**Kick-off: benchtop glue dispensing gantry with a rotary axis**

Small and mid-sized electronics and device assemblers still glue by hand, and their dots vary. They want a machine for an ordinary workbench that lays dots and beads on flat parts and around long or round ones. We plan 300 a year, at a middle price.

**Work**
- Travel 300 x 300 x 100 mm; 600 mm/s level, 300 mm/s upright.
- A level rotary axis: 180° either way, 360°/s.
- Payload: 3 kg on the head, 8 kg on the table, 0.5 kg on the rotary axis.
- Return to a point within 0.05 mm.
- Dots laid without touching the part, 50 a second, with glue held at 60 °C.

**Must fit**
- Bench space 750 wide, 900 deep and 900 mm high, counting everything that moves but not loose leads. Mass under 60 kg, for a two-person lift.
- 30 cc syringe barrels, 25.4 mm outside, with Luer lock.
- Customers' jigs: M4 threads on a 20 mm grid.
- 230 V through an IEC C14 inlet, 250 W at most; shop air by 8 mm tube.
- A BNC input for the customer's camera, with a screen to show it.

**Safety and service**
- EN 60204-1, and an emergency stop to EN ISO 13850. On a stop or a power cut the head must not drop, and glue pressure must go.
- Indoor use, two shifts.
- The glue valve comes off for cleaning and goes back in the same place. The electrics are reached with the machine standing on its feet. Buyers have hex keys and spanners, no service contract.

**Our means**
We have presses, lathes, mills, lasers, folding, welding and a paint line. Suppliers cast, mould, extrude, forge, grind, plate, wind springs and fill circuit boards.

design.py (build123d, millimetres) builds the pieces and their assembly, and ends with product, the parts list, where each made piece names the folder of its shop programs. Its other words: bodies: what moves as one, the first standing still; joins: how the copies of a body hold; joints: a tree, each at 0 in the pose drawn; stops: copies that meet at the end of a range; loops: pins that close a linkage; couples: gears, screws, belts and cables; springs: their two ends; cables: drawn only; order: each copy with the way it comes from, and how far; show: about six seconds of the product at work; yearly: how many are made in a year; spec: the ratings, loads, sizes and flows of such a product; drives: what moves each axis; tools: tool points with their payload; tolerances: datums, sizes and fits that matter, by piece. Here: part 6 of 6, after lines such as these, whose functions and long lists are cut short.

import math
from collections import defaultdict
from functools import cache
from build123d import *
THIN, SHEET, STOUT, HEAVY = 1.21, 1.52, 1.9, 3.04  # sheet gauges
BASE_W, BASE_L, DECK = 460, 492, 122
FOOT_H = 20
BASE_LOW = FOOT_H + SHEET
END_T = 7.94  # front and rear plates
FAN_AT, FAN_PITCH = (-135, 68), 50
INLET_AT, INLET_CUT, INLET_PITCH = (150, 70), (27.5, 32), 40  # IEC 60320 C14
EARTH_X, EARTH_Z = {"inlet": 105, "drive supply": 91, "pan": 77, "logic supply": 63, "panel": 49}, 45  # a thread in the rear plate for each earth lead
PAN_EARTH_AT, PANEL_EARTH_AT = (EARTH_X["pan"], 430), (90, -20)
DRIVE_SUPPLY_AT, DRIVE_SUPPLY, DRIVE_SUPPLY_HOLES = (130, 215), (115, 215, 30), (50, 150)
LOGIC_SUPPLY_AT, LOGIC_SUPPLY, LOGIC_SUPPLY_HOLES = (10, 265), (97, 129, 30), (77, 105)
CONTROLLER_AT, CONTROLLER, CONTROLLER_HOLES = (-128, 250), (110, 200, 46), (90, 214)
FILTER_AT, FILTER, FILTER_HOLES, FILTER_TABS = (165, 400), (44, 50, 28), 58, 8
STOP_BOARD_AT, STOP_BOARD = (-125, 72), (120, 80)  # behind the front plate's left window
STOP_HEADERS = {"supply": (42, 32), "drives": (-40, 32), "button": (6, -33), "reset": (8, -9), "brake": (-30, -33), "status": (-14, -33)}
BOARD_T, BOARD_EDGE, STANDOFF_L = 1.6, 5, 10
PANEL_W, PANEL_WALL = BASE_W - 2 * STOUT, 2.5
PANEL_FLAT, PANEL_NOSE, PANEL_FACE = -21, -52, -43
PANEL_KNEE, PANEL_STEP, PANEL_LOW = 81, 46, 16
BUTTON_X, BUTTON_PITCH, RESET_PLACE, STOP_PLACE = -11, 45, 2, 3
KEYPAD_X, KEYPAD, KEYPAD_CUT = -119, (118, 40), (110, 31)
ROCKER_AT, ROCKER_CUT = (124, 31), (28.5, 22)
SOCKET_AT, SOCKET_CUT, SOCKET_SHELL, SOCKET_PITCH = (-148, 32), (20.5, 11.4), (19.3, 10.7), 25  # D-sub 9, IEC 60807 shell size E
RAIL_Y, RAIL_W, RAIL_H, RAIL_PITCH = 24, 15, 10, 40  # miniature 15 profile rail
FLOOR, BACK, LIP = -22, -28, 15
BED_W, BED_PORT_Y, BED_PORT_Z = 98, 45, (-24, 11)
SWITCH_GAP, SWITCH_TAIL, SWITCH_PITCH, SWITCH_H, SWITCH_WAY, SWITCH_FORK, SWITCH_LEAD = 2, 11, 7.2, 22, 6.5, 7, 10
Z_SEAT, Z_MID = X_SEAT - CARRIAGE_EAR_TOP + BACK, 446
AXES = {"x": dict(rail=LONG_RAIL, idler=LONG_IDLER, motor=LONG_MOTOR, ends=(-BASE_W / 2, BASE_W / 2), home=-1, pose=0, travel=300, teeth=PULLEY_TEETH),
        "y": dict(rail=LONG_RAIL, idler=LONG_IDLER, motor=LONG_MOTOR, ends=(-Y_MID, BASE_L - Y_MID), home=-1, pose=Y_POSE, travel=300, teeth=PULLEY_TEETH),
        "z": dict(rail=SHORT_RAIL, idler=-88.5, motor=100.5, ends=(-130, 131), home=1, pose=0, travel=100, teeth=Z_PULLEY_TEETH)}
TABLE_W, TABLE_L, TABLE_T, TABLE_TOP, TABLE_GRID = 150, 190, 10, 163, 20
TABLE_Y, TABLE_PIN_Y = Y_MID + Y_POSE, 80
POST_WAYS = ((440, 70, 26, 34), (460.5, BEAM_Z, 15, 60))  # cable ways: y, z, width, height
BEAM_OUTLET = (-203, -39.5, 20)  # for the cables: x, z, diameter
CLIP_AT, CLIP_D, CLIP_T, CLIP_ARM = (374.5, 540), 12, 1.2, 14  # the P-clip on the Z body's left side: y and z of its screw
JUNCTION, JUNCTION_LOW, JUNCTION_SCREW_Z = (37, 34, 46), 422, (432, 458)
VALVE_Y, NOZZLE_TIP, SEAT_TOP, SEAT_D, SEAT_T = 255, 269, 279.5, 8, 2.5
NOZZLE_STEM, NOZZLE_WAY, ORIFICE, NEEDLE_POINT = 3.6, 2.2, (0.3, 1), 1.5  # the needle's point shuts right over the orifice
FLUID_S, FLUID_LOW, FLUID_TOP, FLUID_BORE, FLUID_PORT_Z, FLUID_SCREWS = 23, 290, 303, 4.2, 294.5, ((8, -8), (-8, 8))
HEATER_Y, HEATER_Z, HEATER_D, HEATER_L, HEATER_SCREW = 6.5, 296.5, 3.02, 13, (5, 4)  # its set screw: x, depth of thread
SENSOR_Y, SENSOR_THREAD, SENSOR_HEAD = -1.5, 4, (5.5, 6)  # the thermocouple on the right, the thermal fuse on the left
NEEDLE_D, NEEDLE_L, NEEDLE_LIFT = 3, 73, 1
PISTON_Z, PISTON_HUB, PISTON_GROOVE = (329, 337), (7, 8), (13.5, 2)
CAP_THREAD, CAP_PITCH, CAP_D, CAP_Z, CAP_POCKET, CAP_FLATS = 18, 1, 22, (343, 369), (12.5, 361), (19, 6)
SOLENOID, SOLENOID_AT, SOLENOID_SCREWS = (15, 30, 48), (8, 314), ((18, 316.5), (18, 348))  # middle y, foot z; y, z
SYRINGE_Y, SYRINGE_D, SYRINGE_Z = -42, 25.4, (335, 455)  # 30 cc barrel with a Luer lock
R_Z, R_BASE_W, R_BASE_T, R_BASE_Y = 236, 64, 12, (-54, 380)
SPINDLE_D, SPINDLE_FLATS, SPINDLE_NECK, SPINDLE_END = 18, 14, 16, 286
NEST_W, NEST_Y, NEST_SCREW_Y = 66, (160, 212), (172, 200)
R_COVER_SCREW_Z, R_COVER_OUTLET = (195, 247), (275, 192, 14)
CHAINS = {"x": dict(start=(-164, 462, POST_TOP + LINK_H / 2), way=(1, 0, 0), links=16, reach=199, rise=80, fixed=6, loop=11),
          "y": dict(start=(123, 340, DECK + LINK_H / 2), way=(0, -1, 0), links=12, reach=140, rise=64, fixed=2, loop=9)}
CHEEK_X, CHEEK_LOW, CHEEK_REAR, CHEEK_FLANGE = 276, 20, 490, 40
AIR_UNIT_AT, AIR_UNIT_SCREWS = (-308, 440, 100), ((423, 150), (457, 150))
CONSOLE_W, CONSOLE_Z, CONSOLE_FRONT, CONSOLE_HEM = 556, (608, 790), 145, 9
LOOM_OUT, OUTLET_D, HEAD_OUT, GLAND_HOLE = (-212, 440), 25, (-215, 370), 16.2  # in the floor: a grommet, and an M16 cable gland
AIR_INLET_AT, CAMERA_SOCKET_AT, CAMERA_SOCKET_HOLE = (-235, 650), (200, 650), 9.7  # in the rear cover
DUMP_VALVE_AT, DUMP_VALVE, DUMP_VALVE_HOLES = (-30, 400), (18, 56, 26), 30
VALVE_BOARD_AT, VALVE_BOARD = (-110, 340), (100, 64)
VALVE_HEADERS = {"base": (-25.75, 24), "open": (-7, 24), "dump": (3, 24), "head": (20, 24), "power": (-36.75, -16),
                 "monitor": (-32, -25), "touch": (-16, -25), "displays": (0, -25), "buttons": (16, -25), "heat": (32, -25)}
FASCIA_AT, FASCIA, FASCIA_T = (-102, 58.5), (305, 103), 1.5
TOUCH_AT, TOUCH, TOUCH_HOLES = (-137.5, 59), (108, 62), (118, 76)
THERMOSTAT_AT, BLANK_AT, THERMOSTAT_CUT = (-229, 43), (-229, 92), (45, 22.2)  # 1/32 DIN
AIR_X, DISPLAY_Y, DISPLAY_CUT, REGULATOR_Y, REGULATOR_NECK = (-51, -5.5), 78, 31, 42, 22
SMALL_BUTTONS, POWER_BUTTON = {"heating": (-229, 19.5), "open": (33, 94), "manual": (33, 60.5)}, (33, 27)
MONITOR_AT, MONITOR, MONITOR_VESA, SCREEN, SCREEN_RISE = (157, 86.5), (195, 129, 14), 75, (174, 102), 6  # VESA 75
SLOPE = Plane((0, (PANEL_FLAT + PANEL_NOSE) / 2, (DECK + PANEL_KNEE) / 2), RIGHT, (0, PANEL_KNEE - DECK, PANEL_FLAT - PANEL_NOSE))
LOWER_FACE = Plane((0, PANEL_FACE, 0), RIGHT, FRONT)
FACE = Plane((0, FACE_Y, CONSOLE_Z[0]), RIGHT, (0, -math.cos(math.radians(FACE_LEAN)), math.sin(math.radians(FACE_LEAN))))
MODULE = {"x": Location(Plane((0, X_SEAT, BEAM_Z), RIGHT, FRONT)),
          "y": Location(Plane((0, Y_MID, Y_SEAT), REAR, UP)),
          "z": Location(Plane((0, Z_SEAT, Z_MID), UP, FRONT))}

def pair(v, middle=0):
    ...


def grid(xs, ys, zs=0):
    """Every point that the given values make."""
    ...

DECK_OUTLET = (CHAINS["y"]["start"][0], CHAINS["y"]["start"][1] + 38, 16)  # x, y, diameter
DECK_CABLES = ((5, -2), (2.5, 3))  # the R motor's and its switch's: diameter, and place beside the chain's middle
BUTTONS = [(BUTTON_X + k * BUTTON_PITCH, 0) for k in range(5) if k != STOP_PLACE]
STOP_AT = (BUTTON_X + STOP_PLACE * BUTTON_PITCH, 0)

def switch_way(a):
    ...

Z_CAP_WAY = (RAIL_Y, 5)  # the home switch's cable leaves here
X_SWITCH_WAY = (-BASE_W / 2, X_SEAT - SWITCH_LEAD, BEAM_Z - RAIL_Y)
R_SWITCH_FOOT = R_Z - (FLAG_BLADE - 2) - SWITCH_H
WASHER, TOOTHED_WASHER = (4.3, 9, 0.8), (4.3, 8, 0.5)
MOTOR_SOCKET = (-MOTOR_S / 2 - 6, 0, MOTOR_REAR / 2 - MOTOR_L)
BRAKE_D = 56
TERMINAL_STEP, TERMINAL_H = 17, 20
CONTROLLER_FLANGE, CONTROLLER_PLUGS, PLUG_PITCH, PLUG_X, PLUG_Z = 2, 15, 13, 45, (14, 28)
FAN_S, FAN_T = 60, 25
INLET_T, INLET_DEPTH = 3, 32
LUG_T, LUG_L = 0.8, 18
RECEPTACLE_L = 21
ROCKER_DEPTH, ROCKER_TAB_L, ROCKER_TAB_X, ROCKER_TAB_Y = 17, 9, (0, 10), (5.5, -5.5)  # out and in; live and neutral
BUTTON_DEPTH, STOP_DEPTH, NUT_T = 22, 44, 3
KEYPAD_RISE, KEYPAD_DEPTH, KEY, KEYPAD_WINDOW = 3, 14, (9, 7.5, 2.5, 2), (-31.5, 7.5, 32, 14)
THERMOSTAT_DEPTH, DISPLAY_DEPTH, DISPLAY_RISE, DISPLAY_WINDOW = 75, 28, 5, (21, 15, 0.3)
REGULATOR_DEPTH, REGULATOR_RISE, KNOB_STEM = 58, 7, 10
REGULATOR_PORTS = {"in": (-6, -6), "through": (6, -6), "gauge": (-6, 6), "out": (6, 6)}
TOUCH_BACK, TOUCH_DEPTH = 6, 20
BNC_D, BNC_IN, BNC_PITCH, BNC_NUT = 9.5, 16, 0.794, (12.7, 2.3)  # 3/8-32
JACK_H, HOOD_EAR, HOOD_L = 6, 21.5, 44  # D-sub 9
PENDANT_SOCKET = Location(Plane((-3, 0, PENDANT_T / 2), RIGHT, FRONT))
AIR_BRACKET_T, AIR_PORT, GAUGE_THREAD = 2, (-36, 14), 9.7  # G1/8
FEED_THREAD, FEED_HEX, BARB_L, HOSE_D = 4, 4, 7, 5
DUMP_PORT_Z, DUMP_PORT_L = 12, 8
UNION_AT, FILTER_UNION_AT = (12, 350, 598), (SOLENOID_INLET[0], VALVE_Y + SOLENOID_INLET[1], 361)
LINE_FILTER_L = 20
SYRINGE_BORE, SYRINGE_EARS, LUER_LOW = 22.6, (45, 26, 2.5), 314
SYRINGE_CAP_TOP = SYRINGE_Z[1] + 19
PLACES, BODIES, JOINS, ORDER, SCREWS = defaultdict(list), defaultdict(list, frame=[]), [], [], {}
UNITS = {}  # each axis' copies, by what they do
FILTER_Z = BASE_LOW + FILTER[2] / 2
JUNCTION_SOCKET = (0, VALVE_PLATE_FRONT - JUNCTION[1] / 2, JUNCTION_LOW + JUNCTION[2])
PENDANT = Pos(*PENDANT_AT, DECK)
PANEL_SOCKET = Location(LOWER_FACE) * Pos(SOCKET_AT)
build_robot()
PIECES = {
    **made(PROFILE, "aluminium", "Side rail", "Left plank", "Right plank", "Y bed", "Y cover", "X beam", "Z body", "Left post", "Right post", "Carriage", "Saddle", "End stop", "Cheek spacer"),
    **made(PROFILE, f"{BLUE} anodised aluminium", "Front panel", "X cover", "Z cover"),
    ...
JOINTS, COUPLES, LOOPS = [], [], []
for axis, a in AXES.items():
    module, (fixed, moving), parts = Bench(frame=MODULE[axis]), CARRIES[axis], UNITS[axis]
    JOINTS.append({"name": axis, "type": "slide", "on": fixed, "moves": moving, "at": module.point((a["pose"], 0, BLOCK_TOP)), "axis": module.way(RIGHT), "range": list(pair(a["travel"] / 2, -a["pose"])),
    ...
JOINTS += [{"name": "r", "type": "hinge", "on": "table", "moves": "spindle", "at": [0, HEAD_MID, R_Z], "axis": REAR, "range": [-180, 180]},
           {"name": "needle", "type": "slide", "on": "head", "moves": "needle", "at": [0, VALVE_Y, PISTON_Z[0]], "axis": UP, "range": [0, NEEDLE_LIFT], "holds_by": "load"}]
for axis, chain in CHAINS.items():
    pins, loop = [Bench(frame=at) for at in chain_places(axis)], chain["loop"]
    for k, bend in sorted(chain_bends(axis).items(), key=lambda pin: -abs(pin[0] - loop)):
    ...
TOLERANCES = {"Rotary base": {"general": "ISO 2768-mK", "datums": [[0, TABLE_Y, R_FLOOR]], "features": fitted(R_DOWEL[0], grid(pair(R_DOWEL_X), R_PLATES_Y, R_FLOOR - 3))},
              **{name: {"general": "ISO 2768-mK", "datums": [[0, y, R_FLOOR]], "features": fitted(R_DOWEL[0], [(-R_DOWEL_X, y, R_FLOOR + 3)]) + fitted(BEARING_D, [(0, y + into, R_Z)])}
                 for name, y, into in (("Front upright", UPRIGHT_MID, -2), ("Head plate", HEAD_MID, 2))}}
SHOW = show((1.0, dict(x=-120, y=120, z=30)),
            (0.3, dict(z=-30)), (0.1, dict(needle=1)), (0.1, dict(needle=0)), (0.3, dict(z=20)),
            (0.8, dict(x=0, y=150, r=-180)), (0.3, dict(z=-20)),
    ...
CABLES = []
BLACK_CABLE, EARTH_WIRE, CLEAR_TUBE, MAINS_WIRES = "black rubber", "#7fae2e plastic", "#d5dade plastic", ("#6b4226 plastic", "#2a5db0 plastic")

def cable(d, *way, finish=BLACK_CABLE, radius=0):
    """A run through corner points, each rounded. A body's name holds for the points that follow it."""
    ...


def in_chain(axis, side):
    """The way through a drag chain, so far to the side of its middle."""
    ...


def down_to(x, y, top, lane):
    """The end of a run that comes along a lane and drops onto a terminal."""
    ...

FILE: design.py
def from_controller(plug, lane, side=0):
    return down_to(CONTROLLER_AT[0] + PLUG_X + side, CONTROLLER_AT[1] + PLUG_PITCH * (plug - (CONTROLLER_PLUGS + 1) / 2), BASE_LOW + PLUG_Z[1], lane)[::-1]


def from_supply(at, size, x, lane):
    return down_to(at[0] + x, at[1] + size[1] / 2 - 10, BASE_LOW + TERMINAL_H, lane)[::-1]


def to_stop_board(header, lane):
    return down_to(*(a + b for a, b in zip(STOP_BOARD_AT, STOP_HEADERS[header])), FOOT_H + STANDOFF_L + BOARD_T + 2, lane)


def to_valve_board(header, lane):
    return down_to(*(a + b for a, b in zip(VALVE_BOARD_AT, VALVE_HEADERS[header])), CONSOLE_Z[0] + STANDOFF_L + BOARD_T + 2, lane)


def behind(plane, at, depth, straight):
    """The start of a run from the back of something in a panel."""
    return [plane.from_local_coords((*at[:2], -depth - v)) for v in (0, straight)]


def up_the_post(y, low, high):
    """Through the side rail, up inside the left post, and into the beam's chamber."""
    return [(-190, y, low), (POST_LANE, y, low), (POST_LANE, y, 330), (POST_LANE, POST_WAYS[1][0], high)]


def out_of_beam(side, high, arch):
    """Up through the beam's top, and over into the X chain."""
    x, y = BEAM_OUTLET[0] + 4, CHAINS["x"]["start"][1] + side
    return [(x, POST_WAYS[1][0], high), (x, y, arch), *in_chain("x", side)]


def off_the_chain(y, low):
    """From the X chain's moving end, down past the brake."""
    x, z = X_MOUTH
    return [(x + 17, y, z), (x, y, z - 17), (x, y, low)]


def from_switch(axis, *onward):
    """From the back of a home switch's fork, and on through points of its module."""
    a = AXES[axis]
    return [(MODULE[axis] * Pos(p)).position for p in ((a["home"] * (a["rail"] / 2 + SWITCH_GAP + SWITCH_FORK), a["home"] * RAIL_Y, SWITCH_LEAD), *onward)]


def to_earth(lead, lane=80):
    """The end of a run that drops into its terminal on the rear plate."""
    return [(EARTH_X[lead], 455, lane), *down_to(EARTH_X[lead], BASE_L - LUG_MID, EARTH_Z + LUG_L, lane)]


def up_the_clip(dx, dy, low, high):
    return [(CLIP_MIDDLE[0] + dx, CLIP_MIDDLE[1] + dy, z) for z in (low, high)]


def motor_socket(axis, lead):
    return [(MODULE[axis] * Pos(AXES[axis]["motor"], 0, BACK) * Pos(MOTOR_SOCKET) * Pos(-v, 0, 0)).position for v in (lead, 0)]


POST_LANE, CHAMBER_Y, X_MOUTH = -BASE_W / 2 - 17, POST_WAYS[1][0], (24, CHAINS["x"]["start"][2] + CHAINS["x"]["rise"])
INLET_TABS, ROCKER_LEADS, LUG_MID = BASE_L + END_T - INLET_DEPTH, PANEL_FACE + ROCKER_DEPTH + RECEPTACLE_L, TOOTHED_WASHER[2] + 2
FILTER_OUT, FILTER_IN = pair(FILTER[1] / 2 + RECEPTACLE_L, FILTER_AT[1])
CLIP_MIDDLE = (-BED_W / 2 - CLIP_T - CLIP_D / 2, CLIP_AT[0] + CLIP_ARM)

# Rails
#   230 V: inlet with a slow 3.15 A fuse, both poles of the rocker, filter, both supplies.
#   Earth: inlet to the rear plate, and from there a lead each to both supplies, the pan and the front panel. The front and rear plates
#     are not anodised, and the profiles' threads are masked: the frame's screws bond them. Nothing outside the base carries more than 24 V.
#   24 V drive, 8.8 A: drive supply, stop board (6.3 A fuse, two relays in series, soft start), the controller's four drivers, the brake and both solenoid valves.
#   24 V logic, 4.5 A, of which 2 A are used: logic supply, controller, fan, and through the console loom the valve board and its Power button, which latches.
# Loads and inputs
#   X, Y, Z and R motors, 2.8 A a phase: one driver each in the controller; Z through the X chain, R through the Y chain.
#   Z brake, 0.38 A: two MOSFETs of the stop board. The controller lets it go; the stop button, or a supply under 20 V, sets it. Through the X chain.
#   Stop button, two closed contacts: one relay each. It cuts the drives, shuts the valve, vents the syringe and sets the brake, until Reset is pressed.
#   Reset springs back. One of its contacts goes to the stop board, the other to the controller.
#   Four home switches, four buttons, keypad, pendant, the console's Manual button and the stop board's status: inputs of the controller.
#   Jet solenoid, 0.17 A: fed from the stop board by one core of its status lead and of the console loom; a MOSFET of the valve board fires it.
#   Dump valve, 0.1 A: on the same core, through the console's Open button, which latches. Without current it vents the syringe.
#   Heater, 0.63 A: the console's Heating button, which latches, the thermal fuse, and the valve board's second MOSFET.
#     Solenoid, heater, thermal fuse and thermocouple go through the head loom and the junction box.
#   Touchscreen, monitor, temperature controller, pressure displays and console buttons: headers of the valve board.
#   Video: the monitor shows the controller's program and path by a lead up the left post; its second input is the camera socket in the console's back.
# Air: filter regulator, both console regulators with their displays, X chain; one through the dump valve to the syringe cap, the other to the jet solenoid.
for k, colour in enumerate(MAINS_WIRES):
    pin, tab, z = pair(7, INLET_AT[0])[k], pair(FILTER_TABS, FILTER_AT[0])[k], ROCKER_AT[1] + ROCKER_TAB_Y[k]
    out, into = (ROCKER_AT[0] + x for x in ROCKER_TAB_X)
    terminal = from_supply(DRIVE_SUPPLY_AT, DRIVE_SUPPLY, tab - DRIVE_SUPPLY_AT[0], 62 + 4 * k)
    cable(2.5, (pin, INLET_TABS, 73), (pin, 450, 73), (192 + 4 * k, 410, 73), (192 + 4 * k, 85, 73), (into, 30, z), (into, ROCKER_LEADS, z), finish=colour)
    cable(2.5, (out, ROCKER_LEADS, z), (out, 45, z), (182 + 4 * k, 95, 60), (182 + 4 * k, 430, 60), (tab, 464, 60), (tab, 464, FILTER_Z), (tab, FILTER_IN, FILTER_Z), finish=colour)
    cable(2.5, *terminal, (tab, 337, 62 + 4 * k), (tab, 337, FILTER_Z), (tab, FILTER_OUT, FILTER_Z), finish=colour)
    cable(2.5, *terminal, *from_supply(LOGIC_SUPPLY_AT, LOGIC_SUPPLY, 34 - 8 * k, 62 + 4 * k)[::-1], finish=colour)
cable(2.5, (INLET_AT[0], INLET_TABS, 77), (INLET_AT[0], 455, 77), *to_earth("inlet", 85), finish=EARTH_WIRE)
for lead, supply, size, x in (("drive supply", DRIVE_SUPPLY_AT, DRIVE_SUPPLY, 20), ("logic supply", LOGIC_SUPPLY_AT, LOGIC_SUPPLY, 10)):
    cable(2.5, *from_supply(supply, size, x, 80), *to_earth(lead), finish=EARTH_WIRE)
cable(2.5, (PAN_EARTH_AT[0], PAN_EARTH_AT[1] + LUG_L, BASE_LOW + LUG_MID), (PAN_EARTH_AT[0], 468, BASE_LOW + LUG_MID), (PAN_EARTH_AT[0], 468, 80), *to_earth("pan")[1:], finish=EARTH_WIRE)
cable(2.5, *grid((PANEL_EARTH_AT[0] - LUG_L, 32), PANEL_EARTH_AT[1], PANEL_LOW + PANEL_WALL + LUG_MID), (32, PANEL_EARTH_AT[1], 50), (32, 20, 50), (66, 60, 55), (66, 400, 55), *to_earth("panel"), finish=EARTH_WIRE)

cable(6, *from_supply(DRIVE_SUPPLY_AT, DRIVE_SUPPLY, -40, 70), *to_stop_board("supply", 70))
cable(6, *from_controller(1, 74), *to_stop_board("drives", 74))
cable(3, *from_controller(2, 80), *to_stop_board("status", 80))
cable(4, *from_controller(14, 66), *from_supply(LOGIC_SUPPLY_AT, LOGIC_SUPPLY, -25, 66)[::-1])
cable(2.5, *from_supply(LOGIC_SUPPLY_AT, LOGIC_SUPPLY, -12, 60), (-70, 400, 60), (-70, BASE_L - 8, FAN_AT[1]), (FAN_AT[0] + FAN_S / 2, BASE_L - 8, FAN_AT[1]))
cable(4, *behind(SLOPE, STOP_AT, STOP_DEPTH, 22), (60, 70, 62), *to_stop_board("button", 62))
for k, button in enumerate(BUTTONS):
    cable(2, *behind(SLOPE, button, BUTTON_DEPTH, 5), (button[0], -15, 70), (button[0], 20 + 4 * k, 70), (-62 + 3 * k, 100, 80), *from_controller(3, 80, 3 * k - 4.5)[::-1])
RESET_X = BUTTON_X + RESET_PLACE * BUTTON_PITCH + 3
cable(2, *behind(SLOPE, (RESET_X, 0), BUTTON_DEPTH, 5), (RESET_X, -15, 70), (RESET_X, 55, 70), *to_stop_board("reset", 70))
cable(4, *behind(SLOPE, (KEYPAD_X, 0), KEYPAD_DEPTH, 30), (KEYPAD_X, 110, 84), *from_controller(4, 84)[::-1])
cable(4, *behind(LOWER_FACE, SOCKET_AT, 9, 10), (SOCKET_AT[0], 90, 90), *from_controller(5, 90)[::-1])
cable(2.5, *from_switch("y", *grid(*switch_way(AXES["y"])[:2], (SWITCH_LEAD, BACK - 9))), (-55, 90, 76), *from_controller(6, 76)[::-1])
cable(5, *from_controller(13, 72), (-40, 385, 60), *motor_socket("y", 30))

cable(5, *from_controller(12, 78), (-83, 400, 78), *up_the_post(434, 62, 390), (143, CHAMBER_Y, 390), *motor_socket("x", 22))
cable(2.5, *from_controller(7, 86, -3), (-100, 400, 86), (-190, 430, 78), (POST_LANE, 430, 78), (POST_LANE, 430, 340), (POST_LANE, X_SWITCH_WAY[1], 360), (POST_LANE, *X_SWITCH_WAY[1:]), *from_switch("x"))
cable(5, *from_controller(11, 84), (-90, 406, 84), *up_the_post(440, 62, 400), *out_of_beam(3, 400, 472),
      (X_MOUTH[0], 465, X_MOUTH[1]), (X_MOUTH[0], 465, 490), *motor_socket("z", 22))
cable(3, *to_stop_board("brake", 96)[::-1], (-62, 180, 96), (-62, 412, 96), *up_the_post(446, 72, 408), *out_of_beam(-1.5, 408, 474),
      *off_the_chain(460.5, 503), (0, 466, 503), (0, 466, Z_MID + AXES["z"]["motor"] - BRAKE_D / 2))

cable(2.5, *from_controller(7, 92, 3), (-96, 412, 92), *up_the_post(450, 64, 414), *out_of_beam(5.5, 414, 470),
      *off_the_chain(469.5, 505), (-24, 490, 505), (-24, 490, 593), *grid(-RAIL_Y, Z_SEAT - Z_CAP_WAY[1], (593, 575)), *from_switch("z"))

for (d, side), plug, inside in zip(DECK_CABLES, (9, 8), ([(0, 273, 192), (0, 320, 193), (0, 340, 184), (0, 361, 184), (0, 361, R_Z + MOTOR_SOCKET[0])],
                                                         [(20, 277.5, 192), (20, 263, R_SWITCH_FOOT + SWITCH_LEAD), (4, 263, R_SWITCH_FOOT + SWITCH_LEAD)])):
    x = CHAINS["y"]["start"][0] + side
    cable(d, *from_controller(plug, 76 + side), (60, 300, 76 + side), (x, DECK_OUTLET[1], 90), (x, DECK_OUTLET[1], 139), *in_chain("y", side),
          (x, 222 + side, 196), (88, 250 + side, 178 + side), (55, R_COVER_OUTLET[0] + side, R_COVER_OUTLET[1]), *inside)

cable(7, *from_controller(10, 98), (-110, 415, 98), *up_the_post(440, 76, 420), (BEAM_OUTLET[0] - 1.5, CHAMBER_Y + 1, 420), (BEAM_OUTLET[0] - 1.5, CHAMBER_Y + 1, 475), (-246, 450, 540),
      (LOOM_OUT[0] + 4, LOOM_OUT[1], 590), (LOOM_OUT[0] + 4, LOOM_OUT[1], 655), *to_valve_board("base", 655))
MONITOR_PLUGS = {name: (MONITOR_AT[0] + x, MONITOR_AT[1]) for name, x in (("power", -9), ("video", 0), ("camera", 9))}
cable(4, *from_controller(15, 90), (-120, 420, 90), *up_the_post(434, 70, 427), *grid(BEAM_OUTLET[0] - 3, CHAMBER_Y + 8, (427, 475)), (-240, 459, 540),
      *grid(LOOM_OUT[0] + 1.5, LOOM_OUT[1] + 7, (590, 700)), (MONITOR_AT[0], 330, 700), *behind(FACE, MONITOR_PLUGS["video"], 8, 40)[::-1])
cable(4, *grid(CAMERA_SOCKET_AT[0], (CHEEK_REAR + THIN - BNC_IN, 400), CAMERA_SOCKET_AT[1]), *behind(FACE, MONITOR_PLUGS["camera"], 8, 40)[::-1])
# The head loom's slack hangs before the beam, clear of the Z motor's cover and the X chain; at the far right 330 of it are needed
cable(7, *to_valve_board("head", 675)[::-1], (*HEAD_OUT, 675), (*HEAD_OUT, 570), (-155, 258, 582), (-98, 258, 552), (-86, 384, 505),
      "carriage", *up_the_clip(0, 2.5, 505, 584), (-56, 318, 584), "head", (0, JUNCTION_SOCKET[1], 565), (*JUNCTION_SOCKET[:2], JUNCTION_SOCKET[2] + HOOD_L), radius=25)
cable(2.5, "head", (12, 290, JUNCTION_LOW), (12, 290, 410), (24, 275, 400), (22, 268, 380), (22, 268, SOLENOID_AT[1] + SOLENOID[2]))
for d, side, ys, out, lane, xs in ((1.2, 1, pair(0.7, HEATER_Y), 2, 30.5, pair(0.7, 12)),  # both leads of the heater
                                   (2, 1, [SENSOR_Y], SENSOR_HEAD[1], 30.5, [6]),  # the thermocouple's twin lead
                                   (1.2, -1, pair(0.7, SENSOR_Y), SENSOR_HEAD[1], -24, pair(0.7, -12))):  # both leads of the thermal fuse
    for y, x in zip(ys, xs):
        cable(d, "head", (side * (FLUID_S / 2 + out), VALVE_Y + y, HEATER_Z), *grid(lane, VALVE_Y + y, (HEATER_Z, 372)), (side * 26, 282 + y, 402), *grid(x, 299, (408, JUNCTION_LOW)))
cable(HOSE_D, "head", (0, VALVE_Y + SYRINGE_Y, LUER_LOW), (0, VALVE_Y + SYRINGE_Y, FLUID_PORT_Z), (0, VALVE_Y - FLUID_S / 2 - FEED_HEX - BARB_L, FLUID_PORT_Z))

PENDANT_LEAD = [(at * Pos(0, 0, HOOD_L)).position for at in (PENDANT * PENDANT_SOCKET, PANEL_SOCKET)]
cable(5.5, PENDANT_LEAD[0], PENDANT_LEAD[0] + (0, -35, 0), (-202, -130, 3), (-202, -215, 3), (SOCKET_AT[0], -215, 3), (SOCKET_AT[0], -165, 3), PENDANT_LEAD[1] + (0, -30, 0), PENDANT_LEAD[1], radius=30)

for d, header, at, depth in ((4, "heat", THERMOSTAT_AT, THERMOSTAT_DEPTH - FASCIA_T), (4, "touch", TOUCH_AT, TOUCH_DEPTH), (4, "monitor", MONITOR_PLUGS["power"], 8),
                             *((3, "displays", (x + 8, DISPLAY_Y + 8), DISPLAY_DEPTH - FASCIA_T) for x in AIR_X),
                             *((2, "open" if name == "open" else "buttons", at, BUTTON_DEPTH - FASCIA_T) for name, at in SMALL_BUTTONS.items()), (3, "power", POWER_BUTTON, BUTTON_DEPTH - FASCIA_T)):
    start = behind(FACE, at, depth, 25)
    cable(d, *start, (start[1].X, 270, max(start[1].Z, 634)), *to_valve_board(header, 650))
for side in pair(1.25):
    way = down_to(*DUMP_VALVE_AT, CONSOLE_Z[0] + SHEET + DUMP_VALVE[2], 655)[::-1] + to_valve_board("dump", 655)
    cable(1.5, *[(x + side, y, z) for x, y, z in way])


def dump_port(way, straight):
    return grid(DUMP_VALVE_AT[0], [DUMP_VALVE_AT[1] + way * (DUMP_VALVE[1] / 2 + DUMP_PORT_L + v) for v in (0, straight)], CONSOLE_Z[0] + SHEET + DUMP_PORT_Z)


def regulator_port(k, port, straight):
    return behind(FACE, (AIR_X[k] + REGULATOR_PORTS[port][0], REGULATOR_Y + REGULATOR_PORTS[port][1]), REGULATOR_DEPTH - FASCIA_T, straight)


AIR_OUT = (AIR_UNIT_AT[0], AIR_UNIT_AT[1] + AIR_PORT[0])
cable(6, (*AIR_OUT, AIR_UNIT_AT[2] + AIR_PORT[1] - 20), (*AIR_OUT, 58), (-283, 425, 58), (-283, 512, 70), (AIR_INLET_AT[0], 512, 130), (AIR_INLET_AT[0], 512, AIR_INLET_AT[1]),
      (AIR_INLET_AT[0], 400, AIR_INLET_AT[1]), (-170, 300, 680), *regulator_port(0, "in", 50)[::-1], finish=CLEAR_TUBE)
cable(4, *regulator_port(0, "through", 25), *regulator_port(1, "in", 25)[::-1], finish=CLEAR_TUBE)
for k, x in enumerate(AIR_X):
    cable(4, *regulator_port(k, "gauge", 18), *behind(FACE, (x - 6, DISPLAY_Y + 4), DISPLAY_DEPTH - FASCIA_T, 48)[::-1], finish=CLEAR_TUBE)
cable(4, *regulator_port(0, "out", 40), *dump_port(-1, 40)[::-1], finish=CLEAR_TUBE, radius=25)
IN_THE_CONSOLE = ([*dump_port(1, 30), (-75, 466, 672)], [*regulator_port(1, "out", 40), (-40, 400, 677)])
AT_THE_HEAD = ([(-30, 350, UNION_AT[2]), UNION_AT, (54, 350, UNION_AT[2]), (50, 300, 560), "head", (0, VALVE_Y + SYRINGE_Y, 505), (0, VALVE_Y + SYRINGE_Y, SYRINGE_CAP_TOP)],
               [(-25, 338, 596), (12, 310, 575), "head", (29, 280, 490), (*FILTER_UNION_AT[:2], 400), (*FILTER_UNION_AT[:2], FILTER_UNION_AT[2] + LINE_FILTER_L / 2)])
for k, side in enumerate((-8.5, -5)):
    y = CHAINS["x"]["start"][1] + side
    cable(4, *IN_THE_CONSOLE[k], (LOOM_OUT[0] - 5, LOOM_OUT[1] + 5 * k - 2.5, 672 + 5 * k), (LOOM_OUT[0] - 5, LOOM_OUT[1] + 5 * k - 2.5, 592), (-254 + 4 * k, 440, 535), (-215, y, 470), *in_chain("x", side),
          (X_MOUTH[0], y, X_MOUTH[1]), (X_MOUTH[0], y, 484 + 5 * k), (-64 + 5 * k, y - 10, 484 + 5 * k), *up_the_clip(5.6 * k - 2.8, -2.8, 484 + 5 * k, 596), *AT_THE_HEAD[k], finish=CLEAR_TUBE, radius=25)


product = {
    "name": "Benchtop glue dispensing gantry robot",
    "yearly": 300,
    "pieces": PIECES,
    "bodies": dict(BODIES),
    "joins": JOINS,
    "joints": JOINTS,
    "couples": COUPLES,
    "loops": LOOPS,
    "stops": [{"joint": "needle", "at": 0, "between": ["Needle-1", "Nozzle-1"]}, {"joint": "needle", "at": NEEDLE_LIFT, "between": ["Piston-1", "Stroke knob-1"]}],
    # The spring shuts the needle with 43 N, and pushes with 48 N when it is open; 5 bar under the piston lift it with 97 N.
    "springs": [{"copy": "Valve spring-1", "from": ["needle", [0, VALVE_Y, PISTON_Z[1]]], "to": ["head", [0, VALVE_Y, CAP_POCKET[1]]]}],
    # Half of the motors' 1.2 N m is taken as lasting; the pulleys' pitch radius is 11.46, and 8.59 on Z, where the brake holds 116 N.
    "drives": [{"joint": "x", "by": UNITS["x"]["motor"], "rated": 52, "peak": 104, "speed": 600},
               {"joint": "y", "by": UNITS["y"]["motor"], "rated": 52, "peak": 104, "speed": 600},
               {"joint": "z", "by": UNITS["z"]["motor"], "rated": 69, "peak": 139, "speed": 300, "brake": True},
               {"joint": "r", "by": UNITS["r"]["motor"], "rated": 0.6, "peak": 1.2, "speed": 360}],
    "tools": [{"on": "Tool plate-1", "at": [0, VALVE_Y, NOZZLE_TIP], "payload_kg": 3}, {"on": "Table-1", "at": [0, TABLE_Y, TABLE_TOP], "payload_kg": 8},
              {"on": "Spindle-1", "at": [0, sum(NEST_Y) / 2, R_Z - SPINDLE_FLATS / 2 - STOUT], "payload_kg": 0.5}],
    "tolerances": TOLERANCES,
    "cables": CABLES,
    "order": ORDER,
    "show": SHOW,
    "spec": {"grams": 48000,
             "volts": 230, "watts": 250, "hot": {"Heater-1": 60},  # the heater only thins the glue
             "flows": [{"of": "glue", "bar": 2, "in": [0, VALVE_Y - FLUID_S / 2 - 3, FLUID_PORT_Z], "out": [0, VALVE_Y, NOZZLE_TIP + 0.5], "open": {"needle": NEEDLE_LIFT}, "shut": {"needle": 0}, "bore": ORIFICE[0]}]},
}
